**Product**
A six-axis collaborative robot arm for table-top welding, with a hand-held teach pendant.

**Who needs it**
Public vocational colleges, which buy by tender, want trainees to program weld seams beside the machine, without a fence. College technicians look after it. We expect to build 1,000 a year.

**Performance**
- Carries 10 kg at the tool face, at a working radius of 1,300 mm.
- First two axes reach 120°/s, the other four 180°/s.
- Third axis turns ±160°, all others ±360°.
- Repeats a position within ±0.05 mm.
- Arm at most 45 kg, so that two people can lift it.

**Safety**
- Notices contact with a person and stops; one electronic fault must not disable this.
- Holds its load in any pose when power fails.

**Pendant**
- 8 inch touch screen, emergency stop, three-position enabling switch, and two jog keys per axis that work with gloves.
- At most 300 x 265 x 110 mm and 1.5 kg.

**Surroundings**
- 0 to 45 °C, IP54, welding dust and stray spatter.
- None of the arm's own wiring exposed.

**Must fit**
- Table plate: four M8 on a 170 mm circle and two 6 mm pins on a 183 mm circle. The foot stays inside a 220 mm circle.
- Tools: ISO 9409-1-50-4-M6, with an eight-pin M8 socket for 24 V, 1 A.
- Our existing control cabinet: 48 V DC, drive supply fused at 30 A, two auxiliary supplies of 2 A, CAN bus, eight-pole M23 plug; 12-pin M12 for the pendant.

**Service**
- A joint's electronics can be changed on site with hand tools, without taking the arm apart.

**Maker**
We build welding machines and have our own machine shop. Close-tolerance bores above about 110 mm must be turned. Assembly staff are not gear fitters, so nothing may need setting by feel.

**Design reasoning**

**What the load does to the shoulder**

The worst case is the arm stretched out level with 10 kg on the tool face. I make the 1,300 mm radius from three lengths: 607 mm from shoulder to elbow, 568 mm from elbow to wrist, and 125 mm across the wrist. The tool face stands another 108 mm to the side of that last length. When the wrist is turned to its worst angle, the load hangs √(125² + 108²) = 165 mm beyond the fourth axis. The shoulder lever is then 1.34 m, and the load alone asks for 10 × 9.81 × 1.34 = 131 N m. I estimate about 139 N m more for the arm itself, so the shoulder must hold some 270 N m.

The two long links are nearly equal on purpose. A 700 and 475 mm pair would reach as far, but with the elbow folded to 160° its wrist stays 301 mm from the shoulder axis; mine comes within 208 mm.

For the wrist I consider three axes that cross in one point. That needs a fork and special housings. An offset wrist lets axes four, five and six be the same unit, and its price is the 165 mm lever. I take the offset wrist. The elbow sets the forearm 118 mm beside the upper arm, so that it can fold back to 160°.

**One joint in three sizes**

A single joint size for all six axes is tempting. But the gear, bearing, motor and brake of the shoulder size weigh 5.1 kg, against 1.3 kg for a wrist size. Three of them at the wrist add 11.4 kg at 1.18 m or more, over 130 N m, and the shoulder would need about 400 N m. So I use a large joint twice, a medium one at the elbow and a small one three times.

A planetary reducer with one arc minute of backlash would let the tool wander 0.38 mm at 1,300 mm. I choose strain wave gears instead, each beside a crossed roller bearing that takes the tilting load alone. The gear's rigid ring is the output, so the true ratio is one more than the nominal one. With 70% efficiency:

- Large: 3.6 N m × 121 × 0.7 = 305 N m, against the gear's limits of 280 mean and 459 peak.
- Medium: 2 × 101 × 0.7 = 141 N m, against 140 and 204.
- Small: 0.75 × 101 × 0.7 = 53 N m, against 51 and 70.

At the elbow the load takes 10 × 9.81 × 0.733 = 72 N m, which leaves 68 of the gear's 140 N m for forearm and wrist. At the fourth axis it takes 16 N m.

At 120°/s the large motor runs at 2,420 rpm and makes 43 V; the others reach 3,030 rpm and also about 43 V. That is close under 48 V.

Spring-applied brakes on the motor shafts hold 605, 252 and 81 N m at the outputs, more than each gear's peak.

**Keeping the gear centred without a fitter**

Rims on the main bearing's two rings centre the flexspline and the rigid ring with 0.02 mm of play on diameter. The adapter plate behind pilots in the flexspline and carries the motor shaft's front bearing. Nobody sets a mesh. From rigid ring to wave generator the plays add up to 4 × 0.02 + 0.03 = 0.11 mm on diameter, and the gear's maker must confirm that the gear takes that. The wave generator is driven by two flats and held by a ring nut, so it comes off again. The gear needs a slim brim to fit inside the skin, so it is made to order.

The motor shaft is 42CrMo4, hardened and ground for its bearings and seals. Motor can, adapter plate and encoder carrier are turned from 6061. The output flange is turned from 7075.

**Wires through every axis**

Slip rings would have to carry power, brakes and bus inside a 13 mm wrist bore. I let the wires twist instead, by up to a turn each way, in a smooth tube through each joint: 23, 15 and 13 mm bore. Rubber clamps on the board and a rubber bush at the output hold both ends of each twisting length, so the plugs feel nothing. With no hard stops, the controller must keep the ranges.

Drive supply, return, earth and a four-core bus run from joint to joint. The first three are 4 mm² as far as the elbow, where a 15 A fuse protects the 1.5 mm² cores of the wrist.

Each joint has its own drive board under the rear cover, with an absolute encoder on the motor and another on the output. The output's 19 bits resolve 0.016 mm at 1,300 mm. A strain gauge bridge on the flexspline and the motor current each show contact, and a second processor with its own supply can cut the drive and close the brake.

**Joining links inside the skin**

Axial screws outside the large 124 mm spigot need 124 + 2 × 8.5 = 141 mm for their heads alone, in a skin of 142 mm. Inside the tube no driver reaches them once both ends are closed. So each link sits on a spigot, and radial countersunk screws clamp it: 20 M5 at the large necks and 20 M3 at the others, but 32 M3 at the upper arm's elbow end. One dowel only sets the angle. A stretched TPE band covers the heads.

Friction carries the torque. At an estimated 794 N per M5 screw, the shoulder's neck holds 20 × 794 × 0.062 = 985 N m, well over the brake's 605 N m of twist. The upper arm's foot takes the same 605 N m as bending, which loads its screws unevenly. If the tube's rim, which stands on the neck, took none of it, the worst screw would need some 811 N, more than its 794 N. So this neck needs more screws, unless a test shows that the rim takes enough. These grips still need testing. The necks are held to H7; the 124 mm ones are turned, the smaller ones in the castings bored.

**Castings and mouldings**

An extruded tube for the upper arm would need separate end pieces, and so two more joints. I cast it in A356 in a metal die round a sand core, with a 5 mm wall, tapering from 142 to 114 mm. At its 108.6 mm waist even the full 459 N m gives only 459,000 / 40,300 = 11 MPa. The forearm, elbow bend included, and the six housings are made the same way. The base needs no sand core.

Covers, trim frames and pendant shells are moulded in ABS. Each cover has eight tongues that take side pushes in the housing, a foam gasket squeezed from 3 to 2 mm, and three screws hidden by the trim frame.

**The pendant in two hands**

The screen sits between two round grips, with the keys under the right thumb. The enabling switch lies under the left fingers in a 12 mm well. Its button is 10 mm high, so the table cannot press it when the pendant lies on its back.

**Assembly and service**

Motor, gear and output flange enter each housing from its mouth; encoders and board follow from behind. The joints then go onto base and tubes in turn, with the harness threaded through, and the covers and base plate close last. To change a board, a technician prises off the frame and undoes three screws, then cuts two cable ties, frees the plugs and earth lugs, and unscrews three spacers. The arm stays on its table.

**Against the brief**

- 10 kg at 1,300 mm: not shown yet. For a load centred on the tool face I get 270 of 280 N m, but 139 of that is my estimate. The arm's own moment must be worked out part by part: above 149 N m at the shoulder or 68 at the elbow, gear or links must change. Only the peak torque is left for moving at full stretch.
- Speeds: 43 V of 48 V at no load; under load to be tested. The motors are rated at 3,150 W together and the 30 A fuse passes 1,440 W, so the axes cannot all give full power at once and the controller must share it out. The windings' voltage drop must be set against the 5 V left.
- Ranges: met by the joints themselves, ±160° at the elbow and ±360° elsewhere, within software limits; the table and the arm's own links bar some poses. The twisting cores are a wear part, whose life is to be tested before release.
- ±0.05 mm: to be tested.
- Arm mass: about 40 kg of 45, to be weighed.
- Contact sensing: two channels are there, but the firmware is still to come and no safety rating is proved. Nobody may work beside the arm until both are done.
- Holding without power: met at every axis by the brake figures above; I estimate that the tool drops 7 mm while the brakes bite, still to be tested.
- Pendant: screen, stop, enabling switch and twelve jog keys are there; use with gloves to be tested. 272 x 237 x 99 mm over the stop button, of 300 x 265 x 110, met; about 1 kg of 1.5, to be weighed.
- IP54 and 0 to 45 °C: to be tested, as is spatter on the ABS covers and TPE bands.
- Wiring: none of the arm's own runs outside, met.
- Table, tool and cabinet interfaces: met, with bolts on 170 mm, pins on 183 mm, tool threads on 50 mm and sockets of 8, 8 and 12 pins, except for one point. The foot is 195 mm across, but its cable socket reaches 126 mm from the axis, outside the 220 mm circle. A question for the buyer, before the base's die is ordered: may socket and plug stand out there, above the table plate?
- Changing electronics on site: met for the drive boards; for the encoders to be tested.
- Assembly without setting by feel: the pilots leave nothing to adjust, but this is met only once the gear's maker accepts their 0.11 mm.
- 1,000 a year: castings and mouldings are drawn for dies, whose cost is still to be worked out.

Two necks set the number of M3 screws. With 20 at the upper arm's elbow end and 12 at the forearm's wrist end, I estimate that at peak load the worst screw would need 287 of 295 N and 231 of 257 N. That is too little beside a trainee, as the brakes can load a joint beyond its gear's peak: 287 × 252 / 204 = 355 N and 231 × 81 / 70 = 267 N. Thicker screws have no room under the bands, so these necks have 32 and 20. Against bending, a screw counts by the square of its distance from the bending axis. That sum is 1.5 times as large at both necks, so on the brakes the worst screw needs 355 / 1.5 = 237 N and 267 / 1.5 = 178 N. All wrist necks have the 20, as they share one housing and one output flange.

The forearm's own neck at the elbow has 20, as the screws of the gear's ring leave no room for more. The brake's twist alone asks 252 / (20 × 0.05) = 252 of 295 N there. The grip of these three necks is tested first.

design.py (build123d, millimetres) builds the pieces and their assembly, and ends with product, the parts list, where each made piece names the folder of its shop programs. Its other words: bodies: what moves as one, the first standing still; joins: how the copies of a body hold; joints: a tree, each at 0 in the pose drawn; couples: gears, screws, belts and cables; cables: drawn only; order: each copy with the way it comes from, and how far; show: about six seconds of the product at work; stands: false if it is held, hung or bolted down; mounted: what a wall, door or bench holds; beside: lies by the product; yearly: how many are made in a year; spec: the ratings, loads, sizes and flows of such a product; drives: what moves each axis; tools: tool points with their payload; tolerances: datums, sizes and fits that matter, by piece. Part 1 of 3:

FILE: design.py
"""Six-axis collaborative welding arm: 10 kg payload, 1300 mm radius, 48 V."""

import functools
import math

from build123d import *


SHOULDER_HEIGHT, UPPER_ARM, FOREARM, FLANGE_REACH = 176.5, 607, 568, 108
LEAN, RISE, WRIST_TILT, TOOL_TURN = 45.4, 14.4, -1.3, 195

BOND, FLAT_PLAY, SEAT_PLAY = 0.06, 0.16, 0.03  # play of a bonded seat, across its flats, of a bearing's seat
PILOT_PLAY, STACK_PLAY = 0.02, 0.08  # play of the pilots that centre gear and motor on the main bearing, and of that stack in its housing
LEAD_IN, STOCK = 0.5, 1.5  # chamfer, stock on cast faces
JOURNAL_GRIP, RUBBER_GRIP = 0.01, 0.2  # interference of the pressed parts
K5 = {30: (0.002, 0.011), 50: (0.002, 0.013)}  # ISO 286: the limits of a bearing's journal, up to each diameter
CORE_PRINT = 25  # how far a cored hollow runs on past an opening
GAP = 0.5  # between a housing's mouth and the neck that turns against it
PITCH = {2.5: 0.45, 3: 0.5, 4: 0.7, 5: 0.8, 6: 1, 8: 1, 12: 1, 16: 1, 22: 1, 25: 1.5}  # from M8 on, the fine threads of sockets and switches
CLEAR = {2.5: 2.9, 3: 3.4, 4: 4.5, 5: 5.5, 8: 9}
HEAD = {2.5: 4.5, 3: 5.5, 4: 7, 5: 8.5}  # ISO 4762
COUNTERBORE = {3: 6, 4: 8, 5: 10}
COUNTERSUNK_HEAD, SUNK = 2.24, 0.2  # ISO 10642, in diameters; how far the heads lie under the bands
HEXALOBULAR = {3: (10, 2.8, 2.05, 1.1), 5: (25, 4.5, 3.25, 1.9)}  # the sockets of those heads, ISO 10664: number, size over and between the lobes, and depth
DOWEL, DOWEL_ANGLE, DOWEL_LINE = (4, 8), 180, 4  # the pin that clocks a link, half of it in its spigot, and how far it stands from the shoulder
DOWEL_SLOT, SLOT_PLAY, SLOT_CORNER = 6.5, 0.05, 1  # depth of its slot in the neck
SEAL_RAMP, JOURNAL_RAMP, RELIEF = (2, 2.5), 2, (1.5, 2)  # on a motor shaft: how much smaller a seal's ramp starts, and its length; length of a bearing's; a thread's relief
CAM_NUT, CAM_PITCH, NUT_HOLE = (4, 4), 1, 2  # wall and width of the ring nut that clamps a wave generator, and its holes for a pin spanner

COVER_WALL, COVER_EDGE, COVER_RIM, BEZEL, BEZEL_SLOPE = 3, 2, 2.8, 2.5, 2.5
TOP_FULLNESS, PANEL_FULLNESS = 2.4, 3.5  # 2 is a circle, 6 nearly a square
GASKET, GASKET_FITTED, GASKET_WIDTH, SKIRT, SEAM_GAP = 3, 2, 3.7, 1.2, 0.4  # self-adhesive closed-cell EPDM foam, behind a skirt of the cover
TONGUE_ANGLES, TONGUE, TONGUE_LENGTH = (0, 50, 100, 140, 180, 220, 260, 310), 2.4, 3.5  # ribs of a cover that reach into its housing
SCALLOP, SCALLOP_DEPTH, SCALLOP_PLAY = 10, 0.75, 0.25  # their seats, milled in the cast wall
PRY_SLOT = 5, 1  # width and height of the slots under a bezel that take a screwdriver
BAND_WALL, BAND_STRETCH = 2, 1.01
PEG, PEG_CORE, PEG_DEPTH, PEG_RIB, PEG_GRIP, PEG_ANGLES = 3, 2.6, 2, 0.6, 0.3, (45, 135, 225, 315)
WELL, WELL_BOSS, WELL_FLOOR = 6.4, 10, 2
KEYPAD, KEYPAD_HOLE, KEYPAD_SOCKET = 36, 8, (29, 98)  # the teaching keys on the last joint's cover, and radius and angle of their socket
TIE, TIE_HEAD, TIE_HOLE, TIE_ROOM = (2.5, 1), (4.4, 3.5), 3, (3.5, 1.5)  # the cable ties, and how far they lie from a board's notch and from its centre hole
CLAMP, CLAMP_CORNER, CLAMP_ROOM, PINCH, SLIT = 4, 3, 3, 0.3, 0.8  # the rubber clamps under them: thickness, gap to the plug
BUSH, BUSH_COLLAR, BUSH_GRIP = 6, 1.5, 0.6  # the rubber bush that holds the harness in the output end of a cable tube
PILLAR_ANGLES, PILLAR_FLATS, PILLAR_STUD = (75, 180, 285), 5.5, 5  # uneven, so that board and cover fit one way
EARTH_ANGLE, EARTH_RISE, LUG, LUG_LENGTH, LOCK_WASHER = 15, 6, 0.6, 10, (6, 0.6)  # the post that the earth cores are screwed to, and their ring terminals
BRAKE_ANGLES, READER_ANGLES, LEAD_ANGLE = (30, 150, 270), (80, 310), 228
GAUGE_ANGLE, GAUGE_WAY = 90, 6  # the way out for the lead of the torque gauges, wide enough for its plug
PIN, PIN_ANGLE, PIN_HOLE, PIN_DEPTH = 3, 270, 3.2, 4.5  # the dowel that clocks motor can and adapter plate in the housing, whose blind hole keeps it in
UNDER_SOCKETS = {"torque": 96, "motor encoder": 131, "output encoder": 158, "brake": 201, "motor": LEAD_ANGLE}  # angles on a drive board, all on the open side of the slanted seam
TUBE_ANGLE, BUS_WIRE = -20, 2.8  # where the harness leaves a board's centre hole, and the diameter of its bus: four twisted 0.2 mm2 cores of 1.15, with no jacket
BUS_HEIGHT, EARTH_HEIGHT, BUS_TURN, BUS_RUN = 2.6, 6.8, 45, (6, 9)  # over a board; behind the tube's clamp the bus turns aside to its socket
PLUG_NOSE, BOARD_LOBE = 5, (15.5, 12)  # how far a power plug goes into its socket, and the room for the socket on a board
# A power plug: where its plus lies, how far it stands out of its socket, its axis over the board, and its cores. Then its clamp: width and height,
# how far bus and earth lie beside the plug's axis, and the order of the cores round the cable tube.
XT60 = dict(name="XT60", plus=-3.6, length=13.5, height=4.2, wire=3.4, clamp_name="Large", clamp=(20, 10), bus=10.2, earth=10.2, lay=("minus", "plus", "bus", "earth"))
XT30 = dict(name="XT30", plus=2.5, length=7.5, height=2.6, wire=2.4, clamp_name="Small", clamp=(14.5, 9.2), bus=6.6, earth=0, lay=("bus", "plus", "minus", "earth"))
PLATE, BOARD, READER, MAGNET_RING, AIR_GAP = 2, 1.6, 2, 4, 0.5
DECK, LEG, LEG_ANGLES, LEG_ROOT = 4, 10, (115, 256, 345), 8  # the encoder carrier
HEAT_PAD, HEAT_GAP = 2, 2.7  # between carrier and board; the power switches, 1 high, press into the pad
SET_SCREW, SET_SCREW_ANGLE = (2.5, 4), 134  # in the hubs of the encoder rings
RECESS, RIM, SPRING_ROOM, GUARD_WALL, GUARD_LENGTH = 2, 1, 1, 0.8, 5


def neck_pairs(count):
    """Angles of a neck's screws, in pairs beside so many even places, but none beside those at 0 and 180."""
    return [360 * k / count + side * 90 / count for k in range(count) if k % (count // 2) for side in (-1, 1)]


class JointSize:
    """One size of servo joint. z runs from the face of its output flange toward its cover, x along its branch."""

    middle_screws, branch_pairs = 0, 0  # more neck screws: one between the pairs, or closer pairs where a tube meets the branch and no ring screws are in the way

    def __init__(self, **sizes):
        self.__dict__.update(sizes)
        self.z_top = self.out + self.top
        self.neck_r = self.r - BAND_WALL
        self.band_r = round(self.neck_r / BAND_STRETCH, 1)
        self.spigot_length = self.band + 1
        self.z_ring = self.collar - RECESS
        self.z_race = self.z_ring + self.ring_width
        self.z_brim = self.z_race + self.race_width + 1
        self.z_adapter = self.z_brim + self.brim
        self.z_can = self.z_adapter + self.adapter
        self.z_shoulder = self.z_can + self.can_flange
        self.z_rib = self.z_shoulder + self.rib
        self.z_front_bearing = self.z_can + RECESS - self.front_bearing[2]
        self.z_seal = self.z_front_bearing - JOURNAL_RAMP / 2 - self.seal[2]
        self.z_nose = self.z_ring - self.nose_seal[2] - 1
        self.z_nut = self.z_ring + 1
        self.z_cam = self.z_nut + CAM_NUT[1]
        self.z_cam_shoulder = self.z_race + 3
        self.z_stack = self.z_shoulder + 0.5 + self.winding
        self.z_rear_bearing = self.z_stack + self.stack + self.winding + 1.5
        self.z_brake = self.z_rear_bearing + self.bearing[2] + SPRING_ROOM + 2
        self.z_rim = self.z_brake - RECESS
        self.z_motor_ring = self.z_brake + self.brake[1] + 1
        self.z_deck = self.z_motor_ring + MAGNET_RING + AIR_GAP + READER
        self.z_output_ring = self.z_deck + DECK + READER + AIR_GAP
        self.z_tube_end = self.z_output_ring + MAGNET_RING + 0.5
        self.z_board = self.z_rim + self.board_pillar
        self.z_earth = self.z_board + EARTH_RISE
        self.z_carrier_screw = self.z_rim - 4.5 + self.carrier_screw
        self.z_well = self.z_board + BOARD + self.cover_pillar
        self.z_ring_screw = self.z_race + 1.5 * self.screw - self.ring_screw
        self.z_tube = 1 - self.spigot_length
        self.tube_bore = self.tube[0] - 2 * self.tube[1]
        self.deck_r = self.brake[0] / 2 + 1
        self.gauge_r = (self.bore - GAUGE_WAY) / 2 - 0.1
        self.neck_angles = neck_pairs(self.screws) + [360 * (k + 0.5) / self.screws for k in range(self.middle_screws)]
        self.branch_angles = neck_pairs(self.branch_pairs) if self.branch_pairs else self.neck_angles
        self.reader_screw_r = self.encoder / 2 + 4.5


# Bearings and seals are (bore, outside, width), the brake (outside, length, bolt circle), the tube (outside, wall), screws (diameter, length),
# the window for the motor's plug (inner radius, width, cutter). hand is the side of the power plug on which the bus leaves the tube.
# fit is the least play of a spigot in its neck, which the screws draw shut.
# The first row of each size is its skin. The rows under it are its inside
LARGE = JointSize(
    r=71, out=85, branch=85, band=14, top=103, belly=74, belly_at=18, top_r=66.5, seam=57.5, slant=25.5, crotch=82, panel=84,
    name="Large", wall=5, tongue_depth=3.5, rib=16, fit=0.02, spigot=124, spigot_wall=11, neck_screw=(5, 16), neck_line=7, collar=5.5, dust_seal=8,
    gear=32, ratio=120, bore=134, ring=110, teeth=82, ring_width=17, ring_circle=100, race=109, race_width=22, roller=8, brim=4,
    gear_circle=124, screw=5, screws=12, gear_screw=50, ring_screw=40, ring_seal=(86, 1.5), brim_seal=(112, 1.5),
    adapter=8, can=110, can_flange=5, stator=104, rotor=66, stack=30, winding=7, watts=900, torque=3.6, amps=21, phase_wire=3,
    front_bearing=(40, 62, 12), front_bearing_name="6908", bearing=(35, 55, 10), bearing_name="6907", seal=(38, 50, 7), nose_seal=(30, 40, 5),
    cam_seat=34, cam_flats=31, rotor_seat=40, hub=34, flats=31, tail=30, shaft_bore=26, window=(38, 24, 8),
    brake=(80, 22, 72), brake_screw=30, brake_torque=5, encoder=46, tube=(25, 1), tube_bearing=(25, 32, 4), tube_bearing_name="6705",
    carrier_screw=40, heat_boss=40, pillar_r=49, board_pillar=48, cover_pillar=13, board_r=58, socket_r=50, notch=(40, 9), lane=30, drop_r=60, branch_bus=(32.5, -11.5),
    branch_plug=XT60, tube_plug=XT60, hand=1, bush_lane=5, rated=280, peak=459, speed=120,
    grams=dict(flexspline=230, ring=520, cam=400, inner=640, outer=760, stator=1350, rotor=470, brake=640, disc=70))
MEDIUM = JointSize(
    r=57, out=66, branch=68, band=9, top=77, belly=58.5, belly_at=2, top_r=55, seam=39, slant=26, crotch=63, panel=68,
    name="Medium", wall=4.5, tongue_depth=2.5, rib=13, fit=0.01, spigot=100, spigot_wall=8.5, neck_screw=(3, 12), neck_line=4.5, collar=4.5, dust_seal=6, branch_pairs=18,
    gear=25, ratio=100, bore=106, ring=85, teeth=64, ring_width=14, ring_circle=76, race=85, race_width=18, roller=6, brim=4,
    gear_circle=97, screw=4, screws=12, gear_screw=40, ring_screw=30, ring_seal=(66.5, 1), brim_seal=(87, 1),
    adapter=5, can=88, can_flange=3, stator=82, rotor=56, stack=20, winding=5, watts=630, torque=2, amps=15, phase_wire=2.4,
    front_bearing=(30, 42, 7), front_bearing_name="6806", bearing=(25, 37, 7), bearing_name="6805", seal=(28, 35, 4), nose_seal=(22, 30, 4),
    cam_seat=24, cam_flats=22.5, rotor_seat=28, hub=24.5, flats=22.5, tail=22, shaft_bore=18, window=(27, 24, 8),
    brake=(68, 14, 61), brake_screw=20, brake_torque=2.5, encoder=38, tube=(17, 1), tube_bearing=(17, 23, 4), tube_bearing_name="6703",
    carrier_screw=30, heat_boss=38, pillar_r=39.5, board_pillar=37, cover_pillar=9, board_r=46, socket_r=40, notch=(31, 6.5), lane=23.5, drop_r=47.5, branch_bus=(26.5, -11.5),
    branch_plug=XT60, tube_plug=XT30, hand=-1, bush_lane=3.5, rated=140, peak=204, speed=180,
    grams=dict(flexspline=130, ring=240, cam=200, inner=310, outer=400, stator=520, rotor=270, brake=310, disc=30))
SMALL = JointSize(
    r=42.5, out=57, branch=59, band=9, top=90, belly=43.5, belly_at=8, top_r=41, seam=37, slant=27, crotch=54, panel=46,
    name="Small", wall=4, tongue_depth=2.5, rib=9, fit=0.02, spigot=72, spigot_wall=8, neck_screw=(3, 12), neck_line=4.5, collar=4.5, dust_seal=5, middle_screws=8,
    gear=17, ratio=100, bore=78, ring=60, teeth=44, ring_width=10, ring_circle=54, race=61, race_width=18, roller=5, brim=3.5,
    gear_circle=71, screw=3, screws=8, gear_screw=35, ring_screw=25, ring_seal=(46, 1), brim_seal=(62.5, 1),
    adapter=5, can=64, can_flange=3, stator=60, rotor=36, stack=20, winding=5, watts=240, torque=0.75, amps=5.6, phase_wire=1.7,
    front_bearing=(25, 37, 7), front_bearing_name="6805", bearing=(20, 32, 7), bearing_name="6804", seal=(24, 32, 4), nose_seal=(19, 27, 4),
    cam_seat=21, cam_flats=19.5, rotor_seat=23, hub=19.5, flats=18.5, tail=18, shaft_bore=16, window=(18.5, 12, 6),
    brake=(48, 17, 41), brake_screw=25, brake_torque=0.8, encoder=32, tube=(15, 1), tube_bearing=(15, 21, 4), tube_bearing_name="6702",
    carrier_screw=35, heat_boss=26, pillar_r=28, board_pillar=45, cover_pillar=10, board_r=34, socket_r=29, notch=(22, 3.5), lane=16.5, drop_r=35, branch_bus=(29, -5.3),
    branch_plug=XT30, tube_plug=XT30, hand=-1, bush_lane=3.2, rated=51, peak=70, speed=180,
    grams=dict(flexspline=65, ring=90, cam=70, inner=180, outer=230, stator=330, rotor=100, brake=180, disc=20))

FOOT_R, FOOT, FOOT_CIRCLE, FOOT_BOLT, FOOT_SPOT, FOOT_SPOT_DEPTH = 97.5, 16, 170, 8, 17, 1
BASE_HEIGHT = SHOULDER_HEIGHT - LARGE.out
BASE_FLARE = ((94, FOOT), (79, 44), (72.5, BASE_HEIGHT - LARGE.band))
BASE_ROOM = ((84, 0), (82, 14), (68, 42), (63, BASE_HEIGHT - LARGE.band - 4))
BASE_WALL, FOOT_PIN, FOOT_PIN_R, FOOT_PIN_DEPTH = 8, 6, 91.5, 8
BASE_PLATE_R, BASE_PLATE_NOTCH, BASE_PLATE_CUTTER, BASE_PLATE_PLAY, BASE_PLATE_SEAT, BASE_PLATE_CIRCLE = 85.5, 10, 16, 0.3, 4, 140
RECESS_R, RECESS_ANGLE, RECESS_LEAN = 74, 50, 2.1  # the vee round each foot bolt
SOCKET_HEIGHT, SOCKET_FACE, SOCKET_PAD, SOCKET_SPOT, BASE_SOCKET_THREAD = 34, 91, 33, 30, 25

UPPER_ARM_ENDS = (LARGE.branch + LARGE.band, UPPER_ARM - MEDIUM.branch - MEDIUM.band)
UPPER_ARM_ROWS = ((LARGE.r, UPPER_ARM_ENDS[0]), (67.5, 150), (62.5, 215), (58, 275), (55.3, 340), (54.3, 410), (55, 480), (MEDIUM.r, UPPER_ARM_ENDS[1]))
UPPER_ARM_WALL = 5
FOREARM_END = FOREARM - SMALL.branch - SMALL.band
FOREARM_ROWS = ((42.5, 0), (42, 80), (40.5, 170), (38.5, 290), (40, 400), (SMALL.r, FOREARM_END))
BEND_NEAR, BEND_FAR, BEND_DOME, BEND_EDGE, BEND_BLEND = 43, 61, 5, 8, 6
FOREARM_WALL = 4.5

TOOL_LENGTH = FLANGE_REACH - SMALL.out
TOOL_SPIGOT, TOOL_SPIGOT_LENGTH, TOOL_RECESS, TOOL_CIRCLE, TOOL_THREAD, TOOL_PIN = 63, 6, 31.5, 50, 6, 6  # ISO 9409-1-50-4-M6
TOOL_LINE, TOOL_EDGE, TOOL_SOCKET_Z, TOOL_FLAT, TOOL_FLAT_WIDTH, TOOL_SOCKET_THREAD = 15, 2.5, -28, 41, 12, 8
TOOL_FLOOR, TOOL_PILLAR, TOOL_PILLAR_R, TOOL_BOARD_R = -35, 5, 21, 30
BASE_SOCKET_DEPTH, TOOL_SOCKET_DEPTH = 10, 6
TOOL_INLET, TOOL_POST, TOOL_POST_HOLE = (18, 135), 9, 8  # radius and angle of the tool board's socket, and the earth post that stands through the board

# The pendant: x to the right, y up its face, z out of it from the seam between its shells. Its screen is an 8 inch one.
PENDANT_R, PENDANT_FRONT, PENDANT_REAR, PENDANT_WALL, PENDANT_DRAFT, PENDANT_EDGE = 136, 18, 24, 2.5, 2, 3
PENDANT_SIDE, PENDANT_SKIRT, PENDANT_LIP, SEAM_SEAL, SEAM_SEAL_FITTED = 3.2, 1.15, 2, 2, 1.4  # the rear shell's lip squeezes a foam gasket behind the front one's skirt
GRIP_TIP, GRIP_NOTCH, PENDANT_FOOT, PENDANT_ARCH, PENDANT_CROWN = (110, 80), (99, 73), (69, -104), -91, 124
WINDOW, TOP_PANEL, STOP_AT, STYLUS_AT, STYLUS = (163, 122), (156, 12), (0, 94), (104, -8), 5
STYLUS_SHANK, STYLUS_NUB, SLEEVE, SLEEVE_BORE, SLEEVE_LENGTH, SLEEVE_GROOVE = 55, (5.6, 2.4), 7.5, 5.1, 60, (6, 9, 4)  # the groove's diameter, start and width
KEY, KEY_PITCH, KEY_X, KEY_TOP, KEY_ROWS, KEY_PROUD, LAST_KEY_DROP = 12, 15, 102.5, 52.5, 7, 3, 3
PANEL_SLOT, PANEL_SLOT_Y, PANEL_DEPTH = (22, 2), -81, 0.4
DISPLAY, DISPLAY_POSTS = (174, 136, 6), [(x, y) for x in (-40, 40) for y in (-28, 28)]
MAT, KEY_POCKET, KEY_WEB, KEY_BOARD_Z, SWITCH_ROOM = (30.6, 129), 13.6, 0.6, 6.9, 5.3
HUMPS = [((-84, 0), 36, 130, 10), ((84, 0), 36, 130, 10), ((0, 100), 24, 24, 6), ((0, -44), 34, 36, 4)]  # place, width, length, corner
HUMP_HEIGHT, HUMP_DRAFT, HUMP_WALL, PENDANT_SOCKET_DROP = 32, 8, 2, 13
ENABLE_AT, ENABLE_WELL = (-84, 10), (40, 12)  # the enabling switch lies under the left hand's fingers, in a well so long and deep across the hump
CASE_SCREWS, KEY_BOARD_SCREWS = [(x * side, y) for x, y in ((125, 0), (65, -90), (52, 96), (20, 96)) for side in (-1, 1)], [(x, y * side) for x, y in ((122.5, 22), (66, 73)) for side in (-1, 1)]
KEY_BOARD_EDGE = [(50, 78), (80, 78), (92, 65), (113, 65), (128, 26), (128, 12), (120, 6)]  # its upper half
KEY_BOARD_SOCKETS = {"supply": (60, -45), "display": (60, 40)}
PENDANT_AT, PENDANT_TURN = (-235, 232), -45

X, Y, Z = Vector(1, 0, 0), Vector(0, 1, 0), Vector(0, 0, 1)
UP = (Align.CENTER, Align.CENTER, Align.MIN)


def sin(degrees):
    return math.sin(math.radians(degrees))


def cos(degrees):
    return math.cos(math.radians(degrees))


def polar(r, angle, z=0):
    return Vector(r * cos(angle), r * sin(angle), z)


def chamfered(points):
    """A closed outline of (r, z); a third number breaks that corner by so much."""
    out = []
    for before, corner, after in zip([points[-1], *points], points, [*points[1:], points[0]]):
        here = Vector(corner[:2])
        cut = [here + (Vector(p[:2]) - here).normalized() * corner[2] for p in (before, after)] if corner[2:] else [here]
        out += [(round(p.X, 4), round(p.Y, 4)) for p in cut]
    return out


def half_section(points):
    return Plane.XZ * Face(Wire.make_polygon(chamfered(points)))


def ring_section(inside, outside, z, length):
    return half_section([(inside / 2, z), (outside / 2, z), (outside / 2, z + length), (inside / 2, z + length)])


def curved_section(rows, corners):
    """A half section whose wall is a curve through rows, closed by straight lines through corners."""
    wall = Edge.make_three_point_arc(*rows) if len(rows) == 3 else Edge.make_spline([Vector(p) for p in rows])
    return Plane.XZ * Face(Wire([wall, *Wire.make_polygon([rows[-1], *corners, rows[0]], close=False).edges()]))


def bolt_circle(d, count, z, half_step=False):
    return [Pos(polar(d / 2, 360 * (k + half_step / 2) / count, z)) for k in range(count)]


def around(r, angles, z):
    return [Rot(0, 0, a) * Pos(r, 0, z) for a in angles]


def beside(r, angle, aside, z=0):
    return polar(r, angle, z) + polar(aside, angle + 90)


def gauge_hole(j, z):
    return around(j.gauge_r, [GAUGE_ANGLE], z)[0]


def gauge_notch(j, z, length):
    """It is open at the rim, so that the lead is laid in with its plug on."""
    with BuildSketch(Plane.XY.offset(z)) as sketch:
        with Locations(polar(j.gauge_r + GAUGE_WAY / 2, GAUGE_ANGLE)):
            SlotCenterToCenter(GAUGE_WAY, GAUGE_WAY, rotation=GAUGE_ANGLE)
    return Solid.extrude(sketch.sketch.face(), Z * length)


def pin_hole(j, z):
    return around(j.gear_circle / 2, [PIN_ANGLE], z)[0]


def radial(r, angles, z):
    """Places under a band, at radius r, with z pointing outward."""
    return [Rot(0, 0, a) * Pos(r, 0, z) * Rot(0, 90, 0) for a in angles]


def neck_holes(j, r, branch=False):
    """A pair beside each ring screw, but none over the forearm's tube or at the dowel. At the wrist one more lies between the pairs, and the elbow's branch has closer pairs.
    They clamp the neck onto the spigot, and carry the link's torque and bending."""
    return radial(r, j.branch_angles if branch else j.neck_angles, -j.neck_line)


def dowel_hole(j):
    """The mouth of a blind H7 hole in a spigot. Its one dowel only clocks the link, so that it fits one way."""
    return radial(j.spigot / 2, [DOWEL_ANGLE], -DOWEL_LINE)[0]


def dowel_slot(j):
    """Open at a neck's end, so that the dowel slides in and leaves the shoulder free to close."""
    with BuildPart() as part:
        with BuildSketch(Plane.YZ.offset(j.spigot / 2 - 1)):
            RectangleRounded(DOWEL[0] + SLOT_PLAY, 2 * DOWEL_SLOT, SLOT_CORNER)
        extrude(amount=j.neck_r - j.spigot / 2 + 2)
    return Rot(0, 0, DOWEL_ANGLE) * part.part


def drilled(d, depth, point=0.18):
    """A blind hole under z = 0 that ends in the drill's point, so many diameters long."""
    return Solid.revolve(half_section([(0, 0), (d / 2, 0), (d / 2, -depth), (0, -depth - point * d)]), 360, Axis.Z)


def dowel_bore():
    """The dowel is pressed to its floor."""
    return drilled(DOWEL[0], DOWEL[1] / 2, 0.29)


def tapped(d, depth):
    """A blind hole under z = 0: its thread, and two pitches of tap drill beyond."""
    core = (d - PITCH[d]) / 2
    return Solid.revolve(half_section([(0, 0), (d / 2, 0), (d / 2, -depth), (core, -depth), (core, -depth - 2 * PITCH[d]), (0, -depth - 2 * PITCH[d] - 0.36 * core)]), 360, Axis.Z)


def countersunk(d):
    """The hole for a countersunk screw through a neck."""
    head, r = COUNTERSUNK_HEAD * d / 2 + SUNK, CLEAR[d] / 2
    return Rot(0, 0, 30) * Solid.revolve(half_section([(0, 0.1), (head + 0.1, 0.1), (r, r - head), (r, -10), (0, -10)]), 360, Axis.Z)


def double_flat(d, flats, z):
    """The bore of a hub that two flats drive."""
    return Pos(0, 0, z) * (Face(Wire.make_circle(d / 2)) & Face.make_rect(d + 2, flats))


# ---------------------------------------------------------------- skin


def rounded_square(corner_r, fullness, angle):
    return corner_r * 2 ** (1 / fullness - 0.5) / (abs(cos(angle)) ** fullness + abs(sin(angle)) ** fullness) ** (1 / fullness)


def barrel_radius(j, angle, z):
    """A joint's barrel swells from its mouth to its belly, then narrows to a rounded square."""
    belly = j.out + j.belly_at
    if z < belly:
        return j.belly - (j.belly - j.r) * ((belly - z) / belly) ** 2
    u = (z - belly) / (j.z_top - belly)
    t = 0.35 * u + 0.65 * u * u
    return rounded_square(j.belly - (j.belly - j.top_r) * t, 2 + (TOP_FULLNESS - 2) * t, angle)


def hoop(points):
    return Wire(Edge.make_spline(points, periodic=True, parameters=list(range(len(points) + 1))))


def top_outline(j, inset, z):
    return hoop([polar(barrel_radius(j, a, j.z_top) - inset, a, z) for a in range(135, 495, 15)])


def panel_outline(j, inset, z):
    return hoop([polar(rounded_square(j.panel / 2 * 2 ** (0.5 - 1 / PANEL_FULLNESS), PANEL_FULLNESS, a) - inset, a, z) for a in range(135, 495, 9)])


def barrel_hoop(j, z, inset=0):
    return hoop([polar(barrel_radius(j, a, z) - inset, a, z) for a in range(135, 495, 15)])


@functools.cache
def barrel(j, low, high, inset=0):
    return Solid.make_loft([barrel_hoop(j, low + (high - low) * k / 8, inset) for k in range(9)])


@functools.cache
def flare(j):
    """The branch, which flows out of the barrel and ends round."""
    rails = []
    for a in range(45, 405, 15):
        start = Vector(j.branch, j.r * cos(a), j.out + j.r * sin(a))
        turn, z = 82 * cos(a), j.out + j.crotch * sin(a)
        end, outward = polar(barrel_radius(j, turn, z) - 0.25, turn, z), polar(1, turn)
        corner = Vector(math.sqrt(j.belly**2 - start.Y**2), start.Y, start.Z)
        back = corner - end
        back += outward * (0.08 * back.length - back.dot(outward))
        rails.append(Edge.make_bezier(start, start + (corner - start) * 0.6, end + back * 0.7, end))
    hoops = [hoop([rail.position_at(k / 6) for rail in rails]) for k in range(7)]
    return Solid(Shell([Face(hoops[0]), *Shell.make_loft(hoops).faces(), *Shell.make_loft([hoops[-1], Vertex(0, 0, j.out)]).faces()]))


def seam_plane(j, lift=0):
    return Plane(origin=(0, 0, j.out + j.seam), x_dir=(cos(j.slant), 0, sin(j.slant)), z_dir=(-sin(j.slant), 0, cos(j.slant))).offset(lift)


def seam_point(j, angle, inset):
    """A point of the slanted seam, in its own plane."""
    r = j.belly
    for _ in range(6):
        r = barrel_radius(j, angle, j.out + j.seam + r * cos(angle) * sin(j.slant) / cos(j.slant)) - inset
    return Vector(r * cos(angle) / cos(j.slant), r * sin(angle))


def seam_outline(j, inset):
    return [seam_point(j, a, inset) for a in range(0, 360, 15)]


def branch_place(j):
    """The end of the branch's neck, z pointing out of it."""
    return Plane(origin=(j.branch + j.band, 0, j.out), x_dir=Z, z_dir=X).location


@functools.cache
def neck(j, branch=False):
    """The seat of a band. It takes the spigot of the next link, which a dowel clocks and countersunk screws hold."""
    d = j.neck_screw[0]
    with BuildPart() as part:
        revolve(half_section([(j.spigot / 2, -j.band), (j.neck_r, -j.band), (j.neck_r, 0), (j.spigot / 2, 0, LEAD_IN)]))
        with Locations(*neck_holes(j, j.neck_r, branch)):
            add(countersunk(d), mode=Mode.SUBTRACT)
        add(dowel_slot(j), mode=Mode.SUBTRACT)
    return part.part


def spigot_section(j):
    """The end of a tube that goes into a neck, from its shoulder at z = 0."""
    r, inside = (j.spigot - j.fit) / 2, j.spigot / 2 - j.spigot_wall
    return [(inside, -j.spigot_length), (r, -j.spigot_length, LEAD_IN), (r, 0), (inside, 0)]


@functools.cache
def spigot(j):
    with BuildPart() as part:
        revolve(half_section(spigot_section(j)))
        with Locations(*neck_holes(j, j.spigot / 2, True)):
            Hole(j.neck_screw[0] / 2, j.spigot_wall + 1)
        with Locations(dowel_hole(j)):
            add(dowel_bore(), mode=Mode.SUBTRACT)
    return part.part


# ---------------------------------------------------------------- links


@functools.cache
def housing_room(j):
    """The cored hollow of a housing, with the rib that the joint is screwed to."""
    bore, waist, rib_r = j.bore / 2 - STOCK, j.can / 2 - STOCK, j.belly - j.wall + 1
    with BuildPart() as part:
        add(barrel(j, j.z_shoulder + 2, j.z_top, j.wall))
        with Locations(branch_place(j)):
            add(Solid.revolve(half_section([(0, -j.branch - j.band), (j.spigot / 2 + 1.5, -j.branch - j.band), (j.spigot / 2 + 1.5, -j.band - 5),
                                            (j.spigot / 2 - STOCK, -j.band - 2), (j.spigot / 2 - STOCK, CORE_PRINT), (0, CORE_PRINT)]), 360, Axis.Z))
        revolve(half_section([(waist, j.z_shoulder - STOCK), (rib_r, j.z_shoulder - STOCK), (rib_r, j.z_rib), (waist, j.z_rib)]), mode=Mode.SUBTRACT)
        revolve(half_section([(0, -CORE_PRINT), (bore, -CORE_PRINT), (bore, j.z_shoulder - STOCK, 1.2), (waist, j.z_shoulder - STOCK), (waist, j.z_rib + 1), (0, j.z_rib + 1)]))
    return part.part


def housing_bore(j):
    return [(j.bore / 2 + LEAD_IN, GAP), (j.bore / 2, GAP + LEAD_IN), (j.bore / 2, j.z_shoulder), (j.can / 2 + 0.25, j.z_shoulder), (j.can / 2 + 0.25, j.z_rib + 1)]


def tongue_seat(j, angle):
    """The radius at which a tongue of the cover bears in the housing, and the height of the seam there."""
    skin = seam_point(j, angle, 0)
    r = math.hypot(skin.X * cos(j.slant), skin.Y) - j.wall + SCALLOP_DEPTH
    return r, j.out + j.seam + r * cos(angle) * sin(j.slant) / cos(j.slant)


def scallops(j):
    """The middle of each seat's floor."""
    return [polar(r - SCALLOP / 2, a, z - TONGUE_LENGTH - 2) for a in TONGUE_ANGLES for r, z in [tongue_seat(j, a)]]


def make_housing(j):
    with BuildPart() as part:
        add(barrel(j, GAP, j.z_top))
        add(flare(j))
        split(bisect_by=seam_plane(j, -SEAM_GAP), keep=Keep.BOTTOM)
        add(housing_room(j), mode=Mode.SUBTRACT)
        revolve(half_section([(0, GAP), *housing_bore(j), (0, j.z_rib + 1)]), mode=Mode.SUBTRACT)
        with Locations(branch_place(j)):
            add(Solid.make_cylinder(j.spigot / 2, 6, Plane.XY.offset(-j.band - 6)), mode=Mode.SUBTRACT)
            add(neck(j, True))
        with Locations(*bolt_circle(j.gear_circle, j.screws, j.z_shoulder, True)):
            Cylinder(j.screw / 2, j.rib, align=UP, mode=Mode.SUBTRACT)
        with Locations(gauge_hole(j, j.z_shoulder)):
            Cylinder(GAUGE_WAY / 2, j.rib, align=UP, mode=Mode.SUBTRACT)
        with Locations(pin_hole(j, j.z_shoulder) * FLIP):
            add(drilled(PIN_HOLE, PIN_DEPTH, 0.29), mode=Mode.SUBTRACT)
        with Locations(*scallops(j)):
            Cylinder(SCALLOP / 2, 15, align=UP, mode=Mode.SUBTRACT)
    return part.part


@functools.cache
def cover_skin(j):
    """The top of the barrel, with its rounded edge."""
    low, z_edge = j.out + j.belly_at - 5, j.z_top - COVER_EDGE
    wall = [barrel_hoop(j, low + (z_edge - low) * k / 8) for k in range(9)]
    edge = [wall[-1], *[barrel_hoop(j, z_edge + COVER_EDGE * sin(a), COVER_EDGE * (1 - cos(a))) for a in (28, 56)], top_outline(j, 0.9 * COVER_EDGE, j.z_top)]
    return Solid(Shell([Face(wall[0]), *Shell.make_loft(wall).faces(), *Shell.make_loft(edge).faces(), Face(edge[-1])]))


def make_cover(j):
    with BuildPart() as part:
        add(cover_skin(j))
        split(bisect_by=seam_plane(j), keep=Keep.TOP)
        add(cover_room(j), mode=Mode.SUBTRACT)
        add(tongues(j))
        add(cover_recess(j), mode=Mode.SUBTRACT)
        with Locations(*around(j.pillar_r, PILLAR_ANGLES, j.z_well)):
            Hole(CLEAR[3] / 2, 10)
        with Locations(*peg_places(j, j.z_top - BEZEL)):
            Hole(PEG / 2, PEG_DEPTH)
    return part.part


def make_keypad_cover():
    """A small cover with a hole for the tail of the teaching keys."""
    with BuildPart() as part:
        add(make_cover(SMALL))
        with Locations((0, 0, SMALL.z_top - BEZEL)):
            Hole(KEYPAD_HOLE / 2, COVER_WALL + 1)
    return part.part


def make_keypad():
    with BuildPart() as part:
        Cylinder(KEYPAD / 2, 1, align=UP)
        with PolarLocations(KEYPAD / 4 + 1, 3):
            Cylinder(5, 1.5, align=UP)
    return part.part


@functools.cache
def cover_room(j):
    """The inside of a cover, with the rebate for its gasket and the bosses that stand on the joint's pillars."""
    z_ceiling = j.z_top - BEZEL - COVER_WALL
    with BuildPart() as part:
        add(barrel(j, j.out + j.belly_at - 7, z_ceiling, SKIRT))
        split(bisect_by=seam_plane(j, GASKET_FITTED - SEAM_GAP), keep=Keep.BOTTOM)
        add(barrel(j, j.out + j.belly_at - 6, z_ceiling, COVER_WALL))
        with Locations(*around(j.pillar_r, PILLAR_ANGLES, j.z_well)):
            Cone(WELL_BOSS / 2 - 0.2, WELL_BOSS / 2, z_ceiling - j.z_well, align=UP, mode=Mode.SUBTRACT)
    return part.part


@functools.cache
def tongues(j):
    """Drafted ribs down a cover's wall. Their ends reach into the housing, which so takes every push on the cover."""
    ribs, z_ceiling = [], j.z_top - BEZEL - COVER_WALL
    for a in TONGUE_ANGLES:
        r, z = tongue_seat(j, a)
        r, z_tip, z_end = r - SCALLOP_PLAY, z - SEAM_GAP - TONGUE_LENGTH, z_ceiling + 1
        lean = (z_end - z_tip) * sin(0.6)
        inside = [(r - j.tongue_depth - lean, z_end), (r - j.tongue_depth, z_tip)]
        plate = Solid.extrude(Face(Wire.make_polygon([(0, -TONGUE / 2, z_tip), (0, TONGUE / 2, z_tip), (0, TONGUE / 2 + lean, z_end), (0, -TONGUE / 2 - lean, z_end)])), X * 2 * j.r)
        tongue, web = (Rot(0, 0, a) * (plate & Solid.extrude(Pos(0, -TONGUE) * half_section([*inside, *outside]), Y * 2 * TONGUE))
                       for outside in ([(r, z_tip, 0.8), (r, z_end)], [(r + j.wall, z_tip), (r + j.wall, z_end)]))
        ribs.append(tongue.fuse(web.split(seam_plane(j, GASKET_FITTED - SEAM_GAP), Keep.TOP)))
    return Compound([rib & barrel(j, j.out + j.belly_at - 12, z_ceiling + 0.5, COVER_WALL - 1) for rib in ribs])


@functools.cache
def cover_recess(j):
    """The sunken top of a cover, and the wells of its screws."""
    z_floor = j.z_top - BEZEL
    with BuildPart() as part:
        add(Solid.make_loft([top_outline(j, COVER_RIM + 0.1, z_floor), top_outline(j, COVER_RIM, j.z_top + 0.5)]))
        with Locations(*around(j.pillar_r, PILLAR_ANGLES, j.z_well + WELL_FLOOR)):
            Cone(WELL / 2 - 0.1, WELL / 2, z_floor - j.z_well - WELL_FLOOR, align=UP)
    return part.part


def peg_places(j, z):
    return around(j.top_r - COVER_RIM - 4, PEG_ANGLES, z)


def peg():
    """It hangs under z = 0, with four ribs that crush in a blind hole."""
    length, r = PEG_DEPTH - 0.2, (PEG + PEG_GRIP) / 2
    with BuildPart() as part:
        revolve(half_section([(0, -length), (r, -length, 0.4), (r, 0), (0, 0)]))
        with BuildSketch():
            Circle(PEG_CORE / 2)
            with PolarLocations(0, 2, angular_range=180):
                Rectangle(2 * PEG, PEG_RIB)
        extrude(amount=-length, mode=Mode.INTERSECT)
    return part.part


def pry_slots(j):
    """One beside each peg, right across the frame."""
    width, height = PRY_SLOT
    return [Rot(0, 0, a) * Solid.make_box(j.top_r, width, height, Plane((0, PEG, 0))) for a in PEG_ANGLES]


def bezel_frame(j):
    with BuildPart() as part:
        add(Solid.make_loft([top_outline(j, COVER_RIM + 0.65, 0), top_outline(j, COVER_RIM + 0.75, BEZEL)]))
        add(Solid.make_loft([panel_outline(j, BEZEL_SLOPE, 0), panel_outline(j, 0, BEZEL)]), mode=Mode.SUBTRACT)
        with Locations(*peg_places(j, 0)):
            add(peg())
    return part.part


def make_bezel(j):
    """The frame round a cover's end panel. It hides the cover's screws; a screwdriver slid under it from the panel lifts it off."""
    with BuildPart() as part:
        add(bezel_frame(j))
        add(pry_slots(j), mode=Mode.SUBTRACT)
    return part.part


def gasket_outline(j):
    """Its notches pass the cover's tongues."""
    outside, inside = (hoop(seam_outline(j, SKIRT + 0.3 + inset)) for inset in (0, GASKET_WIDTH))
    with BuildSketch() as sketch:
        add(Face(outside, [inside]))
        for at in [seam_point(j, a, j.wall - SCALLOP_DEPTH + SCALLOP_PLAY) for a in TONGUE_ANGLES]:
            with Locations(Pos(at) * Rot(0, 0, math.degrees(math.atan2(at.Y, at.X)))):
                Rectangle(GASKET_WIDTH, TONGUE + 2, align=(Align.MAX, Align.CENTER), mode=Mode.SUBTRACT)
    return sketch.sketch


def gasket_place(j):
    """Stuck in the cover's rebate, and drawn into the housing by as much as it is squeezed."""
    return Pos(0, 0, (GASKET_FITTED / 2 - SEAM_GAP) / cos(j.slant)) * seam_plane(j, GASKET_FITTED / 2 - GASKET).location


def make_gasket(j):
    outline = gasket_outline(j)
    with BuildPart() as part:
        extrude(outline, GASKET, dir=Z)
    return part.part


def band_section(j):
    """Drawn as moulded, 1% small inside and outside. Stretched onto its neck it lies flush with the skin."""
    outside = j.band_r + BAND_WALL
    return [(j.band_r, -j.band), (outside, -j.band, 0.3), (outside, 0, 0.3), (j.band_r, 0)]


def make_band(j):
    with BuildPart() as part:
        revolve(half_section(band_section(j)))
    return part.part


def bolt_recess(apex, z):
    """The vee round a foot bolt, leaning inward for draft."""
    reach = 45
    side = 2 + reach * sin(RECESS_ANGLE) / cos(RECESS_ANGLE)
    vee = Face(Wire.make_polygon([(apex, -2, z), (apex + reach, -side, z), (apex + reach, side, z), (apex, 2, z)]))
    return Solid.extrude(vee, Vector(-sin(RECESS_LEAN), 0, cos(RECESS_LEAN)) * (BASE_HEIGHT - FOOT))


@functools.cache
def base_skin():
    with BuildPart() as part:
        revolve(curved_section(BASE_FLARE, [(0, BASE_FLARE[-1][1]), (0, 0), (FOOT_R, 0), (FOOT_R - 0.5, FOOT - 1), (FOOT_R - 1.5, FOOT)]))
        with PolarLocations(0, 4, 45):
            add(bolt_recess(RECESS_R, FOOT), mode=Mode.SUBTRACT)
        with BuildSketch(Pos(SOCKET_FACE + STOCK, 0, SOCKET_HEIGHT) * Rot(0, -RECESS_LEAN, 0) * Plane.YZ.location):
            Circle(SOCKET_PAD / 2)
            Polygon((-SOCKET_PAD / 2 - 1, -20), (SOCKET_PAD / 2 + 1, -20), (SOCKET_PAD / 2, 0), (-SOCKET_PAD / 2, 0), align=None)
        extrude(amount=-25)
    return part.part


@functools.cache
def base_room():
    """The hollow of the base."""
    top = BASE_ROOM[-1][1]
    with BuildPart() as part:
        revolve(half_section([(0, -STOCK), (BASE_ROOM[0][0] + 0.2, -STOCK), *BASE_ROOM[1:], (LARGE.spigot / 2 - STOCK, top + 2), (0, top + 2)]))
        with PolarLocations(0, 4, 45):
            add(bolt_recess(RECESS_R - BASE_WALL, -STOCK), mode=Mode.SUBTRACT)
    return part.part


BASE_PLATE_SCREWS = bolt_circle(BASE_PLATE_CIRCLE, 4, 0, True)


def base_plate_outline(play):
    """A circle that gives way to the four foot bolts."""
    with BuildSketch() as sketch:
        Circle(BASE_PLATE_R + play)
        with Locations(*bolt_circle(FOOT_CIRCLE, 4, 0, True)):
            Circle(BASE_PLATE_NOTCH - play, mode=Mode.SUBTRACT)
        corners = [v for v in sketch.vertices() if abs(v.X * v.Y) > 1 and math.hypot(v.X, v.Y) > BASE_PLATE_R - 1]
        fillet(corners, BASE_PLATE_CUTTER / 2 - BASE_PLATE_PLAY + play)
    return sketch.sketch


def make_base_plate():
    """It closes the base from below, on a film of flange sealant."""
    outline = base_plate_outline(0)
    with BuildPart() as part:
        extrude(outline, PLATE)
        with Locations(*BASE_PLATE_SCREWS):
            Hole(CLEAR[3] / 2)
    return part.part


def make_base():
    seat = base_plate_outline(BASE_PLATE_PLAY)
    with BuildPart() as part:
        add(base_skin())
        add(base_room(), mode=Mode.SUBTRACT)
        with Locations((0, 0, BASE_HEIGHT)):
            Hole(LARGE.spigot / 2, LARGE.band + 8)
            add(neck(LARGE))
        with Locations(*bolt_circle(FOOT_CIRCLE, 4, FOOT, True)):  # four M8 on a 170 circle
            Hole(CLEAR[FOOT_BOLT] / 2, FOOT)
            Hole(FOOT_SPOT / 2, FOOT_SPOT_DEPTH)
        extrude(seat, BASE_PLATE_SEAT, mode=Mode.SUBTRACT)
        with Locations(*BASE_PLATE_SCREWS):
            add(Pos(0, 0, BASE_PLATE_SEAT) * Rot(180, 0, 0) * tapped(3, 7), mode=Mode.SUBTRACT)
        with Locations(*around(FOOT_PIN_R, (90, 270), 0)):
            Hole(FOOT_PIN / 2, FOOT_PIN_DEPTH)
        with Locations(Plane.YZ * Pos(0, SOCKET_HEIGHT, SOCKET_FACE)):
            Hole(BASE_SOCKET_THREAD / 2, 30)
            Cylinder(SOCKET_SPOT / 2, 5, align=UP, mode=Mode.SUBTRACT)
    return part.part


def tube_room(j, z, way):
    """Where a tube's hollow narrows into the spigot at z."""
    inside = j.spigot / 2 - j.spigot_wall
    return [(inside, z - way * 4), (inside, z + way * (j.spigot_length + CORE_PRINT)), (0, z + way * (j.spigot_length + CORE_PRINT))]


@functools.cache
def upper_arm_room():
    foot, head = UPPER_ARM_ENDS
    rows = [(LARGE.r - UPPER_ARM_WALL - 1, foot + 14), *[(r - UPPER_ARM_WALL, z) for r, z in UPPER_ARM_ROWS[1:-1]], (MEDIUM.r - UPPER_ARM_WALL - 0.7, head - 16)]
    return Solid.revolve(curved_section(rows, [*tube_room(MEDIUM, head, 1), *tube_room(LARGE, foot, -1)[::-1]]), 360, Axis.Z)


@functools.cache
def upper_arm_skin():
    return Solid.revolve(curved_section(UPPER_ARM_ROWS, [(0, UPPER_ARM_ENDS[1]), (0, UPPER_ARM_ENDS[0])]), 360, Axis.Z)


UPPER_ARM_FOOT, UPPER_ARM_HEAD = Pos(0, 0, UPPER_ARM_ENDS[0]), Pos(0, 0, UPPER_ARM_ENDS[1]) * Rot(180, 0, 0)


def make_upper_arm():
    with BuildPart() as part:
        add(upper_arm_skin())
        add(upper_arm_room(), mode=Mode.SUBTRACT)
        add(UPPER_ARM_FOOT * spigot(LARGE))
        add(UPPER_ARM_HEAD * spigot(MEDIUM))
    return part.part


FOREARM_AXIS = Plane(origin=(0, 0, -MEDIUM.band - BEND_NEAR), x_dir=Z, z_dir=X).location
FOREARM_WRIST = FOREARM_AXIS * Pos(0, 0, FOREARM_END) * Rot(0, 180, 0)
BEND_BOTTOM = -MEDIUM.band - BEND_NEAR - BEND_FAR


def bend_dome(r, z):
    return [(0, z - BEND_DOME), (r / 2, z - 0.7 * BEND_DOME), (r, z)]


@functools.cache
def forearm_skin():
    """The elbow bend, about z, and the waisted tube that leaves it along x."""
    with BuildPart() as part:
        add(Rot(0, 0, 135) * Solid.revolve(curved_section(bend_dome(MEDIUM.r, BEND_BOTTOM), [(MEDIUM.r, 0), (0, 0)]), 360, Axis.Z))
        fillet(part.edges().filter_by(GeomType.CIRCLE).filter_by(lambda e: e.is_closed).sort_by(Axis.Z)[0], BEND_EDGE)
        add(FOREARM_AXIS * Rot(0, 0, 45) * Solid.revolve(curved_section(FOREARM_ROWS, [(0, FOREARM_END), (0, 0)]), 360, Axis.Z))
        fillet([e for e in part.edges().filter_by(GeomType.BSPLINE) if e.bounding_box().max.X < MEDIUM.r + 1], BEND_BLEND)
        split(bisect_by=Plane.XY.offset(-MEDIUM.band), keep=Keep.BOTTOM)
    return part.part


@functools.cache
def forearm_room():
    """The cored hollow of the forearm."""
    r, bore = MEDIUM.r - FOREARM_WALL, MEDIUM.spigot / 2 - STOCK
    rows = [*[(r - FOREARM_WALL, z) for r, z in FOREARM_ROWS[:-1]], (SMALL.r - FOREARM_WALL - 0.4, FOREARM_END - 16)]
    with BuildPart() as part:
        revolve(half_section([(0, BEND_BOTTOM + FOREARM_WALL - BEND_DOME + 0.5), (r, BEND_BOTTOM + FOREARM_WALL, 4), (r, -MEDIUM.band - 5), (bore, -MEDIUM.band - 2), (bore, CORE_PRINT), (0, CORE_PRINT)]))
        add(FOREARM_AXIS * Rot(0, 0, 45) * Solid.revolve(curved_section(rows, [*tube_room(SMALL, FOREARM_END, 1), (0, 0)]), 360, Axis.Z))
    return part.part


def make_forearm():
    with BuildPart() as part:
        add(forearm_skin())
        add(forearm_room(), mode=Mode.SUBTRACT)
        Hole(MEDIUM.spigot / 2, MEDIUM.band + 6)
        add(neck(MEDIUM))
        add(FOREARM_WRIST * spigot(SMALL))
    return part.part


def tool_section():
    j, face, step = SMALL, -TOOL_LENGTH, TOOL_SPIGOT_LENGTH - TOOL_LENGTH
    return [(0, step), (TOOL_RECESS / 2, step), (TOOL_RECESS / 2, face, LEAD_IN), (TOOL_SPIGOT / 2, face, LEAD_IN), (TOOL_SPIGOT / 2, step), (j.r, step, TOOL_EDGE),
            (j.r, -j.band), (j.neck_r, -j.band), (j.neck_r, 0), (j.spigot / 2, 0, LEAD_IN), (j.spigot / 2, TOOL_FLOOR), (0, TOOL_FLOOR)]


TOOL_THREADS, TOOL_PILLARS = bolt_circle(TOOL_CIRCLE, 4, -TOOL_LENGTH, True), around(TOOL_PILLAR_R, (90, 270), TOOL_FLOOR)
TOOL_POST_PLACE = around(TOOL_PILLAR_R, [180], TOOL_FLOOR)[0]  # its seat is masked against the anodising

def make_tool_flange():
    j, d = SMALL, SMALL.neck_screw[0]
    with BuildPart() as part:
        revolve(half_section(tool_section()))
        revolve(ring_section(2 * j.r - 0.8, 2 * j.r + 1, -TOOL_LINE - 1, 1), mode=Mode.SUBTRACT)
        with Locations(*neck_holes(j, j.neck_r)):
            add(countersunk(d), mode=Mode.SUBTRACT)
        add(dowel_slot(j), mode=Mode.SUBTRACT)
        with Locations(*TOOL_THREADS):
            add(Rot(180, 0, 0) * tapped(TOOL_THREAD, 10), mode=Mode.SUBTRACT)
        with Locations((TOOL_CIRCLE / 2, 0, -TOOL_LENGTH)):
            Hole(TOOL_PIN / 2, 7)
        with Locations(*TOOL_PILLARS, TOOL_POST_PLACE):
            add(tapped(3, PILLAR_STUD + 1), mode=Mode.SUBTRACT)
        with Locations(Plane.YZ * Pos(0, TOOL_SOCKET_Z, TOOL_FLAT)):
            Box(30, TOOL_FLAT_WIDTH, 3, align=UP, mode=Mode.SUBTRACT)
            Hole(TOOL_SOCKET_THREAD / 2, 7)
    return part.part


# ---------------------------------------------------------------- made parts of a joint, all


def output_flange_section(j):
    r, collar, tube, seat = (j.spigot - j.fit) / 2, j.bore / 2 - 0.3, (j.tube[0] + JOURNAL_GRIP + SEAT_PLAY) / 2, j.nose_seal[1] / 2
    z_seat, z_face, nose, z_nose = j.z_ring - j.nose_seal[2], -j.spigot_length, j.nose_seal[0] / 2 + 1, j.z_nose - 0.5
    return [(j.tube_bore / 2, z_face), (r, z_face, LEAD_IN), (r, 0), (collar, 0), (collar, j.collar, 0.3), (j.ring / 2, j.collar, LEAD_IN), (j.ring / 2, j.z_ring),
            (seat, j.z_ring, LEAD_IN), (seat, z_seat), (nose, z_seat), (nose, z_nose), (tube, z_nose, LEAD_IN), (tube, j.z_tube), (j.tube_bore / 2, j.z_tube)]


def neck_thread(j):
    """Depth of the radial threads in an output flange."""
    return j.neck_screw[1] - (j.neck_r - SUNK - j.spigot / 2) + 1.25


def make_output_flange(j):
    with BuildPart() as part:
        revolve(half_section(output_flange_section(j)))
        with Locations(*[place * Rot(180, 0, 0) for place in bolt_circle(j.ring_circle, j.screws, -j.spigot_length)]):
            CounterBoreHole(CLEAR[j.screw] / 2, COUNTERBORE[j.screw] / 2, j.z_ring_screw + j.spigot_length)
        with Locations(*neck_holes(j, j.spigot / 2)):
            add(tapped(j.neck_screw[0], neck_thread(j)), mode=Mode.SUBTRACT)
        with Locations(dowel_hole(j)):
            add(dowel_bore(), mode=Mode.SUBTRACT)
    return part.part


def cable_tube_section(j):
    """It is ground all along, and carries the output's encoder ring beside a ball bearing."""
    r = (j.tube[0] + JOURNAL_GRIP) / 2
    return [(j.tube_bore / 2, j.z_tube), (r, j.z_tube, 0.3), (r, j.z_tube_end, 0.3), (j.tube_bore / 2, j.z_tube_end)]


def make_cable_tube(j):
    with BuildPart() as part:
        revolve(half_section(cable_tube_section(j)))
    return part.part


def adapter_section(j):
    """It pilots in the flexspline's brim and in the motor can. Its nose carries the shaft's seal and front bearing, which takes the gear's thrust both ways: both its rings sit in a retaining compound of medium strength."""
    r, nose, pilot, z_nose = (j.bore - STACK_PLAY) / 2, j.teeth / 2 - 2, (j.stator - SEAT_PLAY) / 2, j.z_seal - 1.5
    lip, seal, seat, brim = j.seal[0] / 2 + 1.5, j.seal[1] / 2, (j.front_bearing[1] + SEAT_PLAY) / 2, brim_bore(j) - PILOT_PLAY / 2
    return [(lip, z_nose), (nose, z_nose, LEAD_IN), (nose, j.z_adapter - RIM), (brim, j.z_adapter - RIM, 0.3), (brim, j.z_adapter), (r, j.z_adapter), (r, j.z_can, LEAD_IN),
            (pilot, j.z_can), (pilot, j.z_can + RECESS, LEAD_IN), (seat, j.z_can + RECESS, LEAD_IN), (seat, j.z_front_bearing), (seal, j.z_front_bearing, 0.3), (seal, j.z_seal), (lip, j.z_seal)]


def make_adapter(j):
    with BuildPart() as part:
        revolve(half_section(adapter_section(j)))
        with Locations(*bolt_circle(j.gear_circle, j.screws, j.z_can, True)):
            Hole(CLEAR[j.screw] / 2)
        with Locations(pin_hole(j, j.z_can)):
            Hole(PIN_HOLE / 2)
        add(gauge_notch(j, j.z_adapter, j.adapter), mode=Mode.SUBTRACT)
    return part.part


def can_section(j):
    """It holds the stator against a step, and the shaft's rear bearing, which slides under a wave spring. The boss under the brake centres the encoder carrier."""
    r, seat, step, boss = (j.bore - STACK_PLAY) / 2, (j.bearing[1] + SEAT_PLAY) / 2, j.stator / 2 - 1.5, j.deck_r - SEAT_PLAY / 2
    z_step, z_floor = j.z_stack + j.stack, j.z_rear_bearing + j.bearing[2] + SPRING_ROOM
    return [(j.stator / 2, j.z_can, LEAD_IN), (r, j.z_can), (r, j.z_shoulder, 0.3), (j.can / 2, j.z_shoulder), (j.can / 2, j.z_rim, LEAD_IN), (boss, j.z_rim), (boss, j.z_brake, LEAD_IN),
            (seat - 3, j.z_brake), (seat - 3, z_floor), (seat, z_floor), (seat, j.z_rear_bearing, LEAD_IN), (step, j.z_rear_bearing), (step, z_step), (j.stator / 2, z_step)]


def rim_threads(j):
    """For the board's pillars, the earth post and the carrier's legs."""
    return around(j.pillar_r, (*PILLAR_ANGLES, EARTH_ANGLE, *LEG_ANGLES), j.z_rim)


def window_floor(j):
    return j.z_rear_bearing - 3


def lead_window(j):
    """Through the can's end, and open at its side, it is wide enough for the motor's plug."""
    inside, width, cutter = j.window
    with BuildSketch(Plane.XY.offset(window_floor(j))) as sketch:
        with Locations(polar(inside + j.can / 4, LEAD_ANGLE)):
            RectangleRounded(j.can / 2, width, cutter / 2, rotation=LEAD_ANGLE)
    return sketch.sketch


def make_motor_can(j):
    window = lead_window(j)
    with BuildPart() as part:
        revolve(half_section(can_section(j)))
        with Locations(*bolt_circle(j.gear_circle, j.screws, j.z_can, True)):
            Hole(CLEAR[j.screw] / 2, j.can_flange)
        with Locations(pin_hole(j, j.z_can)):
            Hole(PIN / 2, j.can_flange)
        add(gauge_notch(j, j.z_can, j.can_flange), mode=Mode.SUBTRACT)
        with Locations(*rim_threads(j)):
            add(tapped(3, PILLAR_STUD + 1), mode=Mode.SUBTRACT)
        with Locations(*around(j.brake[2] / 2, BRAKE_ANGLES, j.z_brake)):
            Hole(3 / 2, j.z_brake - j.z_rear_bearing)
        extrude(window, j.z_brake - window_floor(j), mode=Mode.SUBTRACT)
    return part.part


def shaft_seats(j, stock=0):
    """The ground outlines, from the nose: nose seal; cam; shaft seal and front bearing; rotor; rear bearing and brake; encoder.
    Seals and bearings go on over ramps, and the front bearing passes clear over the seal's track."""
    nose, cam, track, front, rotor, rear, hub, tail = (d / 2 + stock for d in (j.nose_seal[0], j.cam_seat - PILOT_PLAY, j.seal[0], j.front_bearing[0] + JOURNAL_GRIP,
                                                                              j.rotor_seat - BOND, j.bearing[0] + JOURNAL_GRIP, j.hub - PILOT_PLAY, j.tail))
    (drop, ramp), z_ramp = SEAL_RAMP, j.z_front_bearing - JOURNAL_RAMP / 2
    return [[(nose - drop / 2, j.z_nose), (nose, j.z_nose + ramp), (nose, j.z_nut)],
            [(cam, j.z_cam + RELIEF[1]), (cam, j.z_cam_shoulder)],
            [(track - drop / 2, j.z_cam_shoulder), (track, j.z_cam_shoulder + ramp), (track, z_ramp), (front, z_ramp + JOURNAL_RAMP), (front, j.z_can + RECESS)],
            [(rotor, j.z_stack), (rotor, j.z_rear_bearing, 0.3)],
            [(rear, j.z_rear_bearing), (rear, j.z_brake - JOURNAL_RAMP), (hub, j.z_brake), (hub, j.z_motor_ring, 0.3)],
            [(tail, j.z_motor_ring), (tail, j.z_motor_ring + MAGNET_RING, 0.3)]]


def shaft_section(j, stock=0):
    """With the thread for the cam's nut, and a collar between the front bearing and the rotor."""
    (nose, cam, front, rotor, rear, tail), bore, r, collar = shaft_seats(j, stock), j.shaft_bore / 2, j.cam_seat / 2, j.front_bearing[0] / 2 + 2
    thread = [(r, j.z_nut, 0.7), (r, j.z_cam), (r - RELIEF[0] / 2, j.z_cam), (r - RELIEF[0] / 2, j.z_cam + RELIEF[1])]
    return [(bore, j.z_nose), *nose, *thread, *cam, *front, (collar, j.z_can + RECESS, 0.3), (collar, j.z_stack, 0.3), *rotor, *rear, *tail, (bore, tail[-1][1])]


def shaft_flats(j):
    """For the wave generator and for the brake disc: the size across them, and where they start and end."""
    return (j.cam_flats, j.z_nut, j.z_cam_shoulder), (j.flats, j.z_brake + j.brake[1] - 9, j.z_motor_ring)


def make_motor_shaft(j):
    with BuildPart() as part:
        revolve(half_section(shaft_section(j)))
        for across, start, end in shaft_flats(j):
            with Locations((0, across / 2 + 2, start), (0, -across / 2 - 2, start)):
                Box(j.hub, 4, end - start, align=UP, mode=Mode.SUBTRACT)
    return part.part


def cam_nut_section(j):
    inside, outside = j.cam_seat / 2, j.cam_seat / 2 + CAM_NUT[0]
    return [(inside, j.z_nut), (outside, j.z_nut), (outside, j.z_cam, 0.3), (inside, j.z_cam)]


def cam_nut_holes(j):
    return bolt_circle(j.cam_seat + CAM_NUT[0], 4, j.z_cam, True)


def make_cam_nut(j):
    """It clamps the wave generator against the shaft's shoulder."""
    with BuildPart() as part:
        revolve(half_section(cam_nut_section(j)))
        with Locations(*cam_nut_holes(j)):
            Hole(NUT_HOLE / 2)
    return part.part


def bush_lanes(j):
    """Where each core lies in the bush."""
    return {core: polar(j.bush_lane, 90 * k - 135) for k, core in enumerate(j.tube_plug["lay"])}


def core_size(plug, core):
    return BUS_WIRE if core == "bus" else plug["wire"]
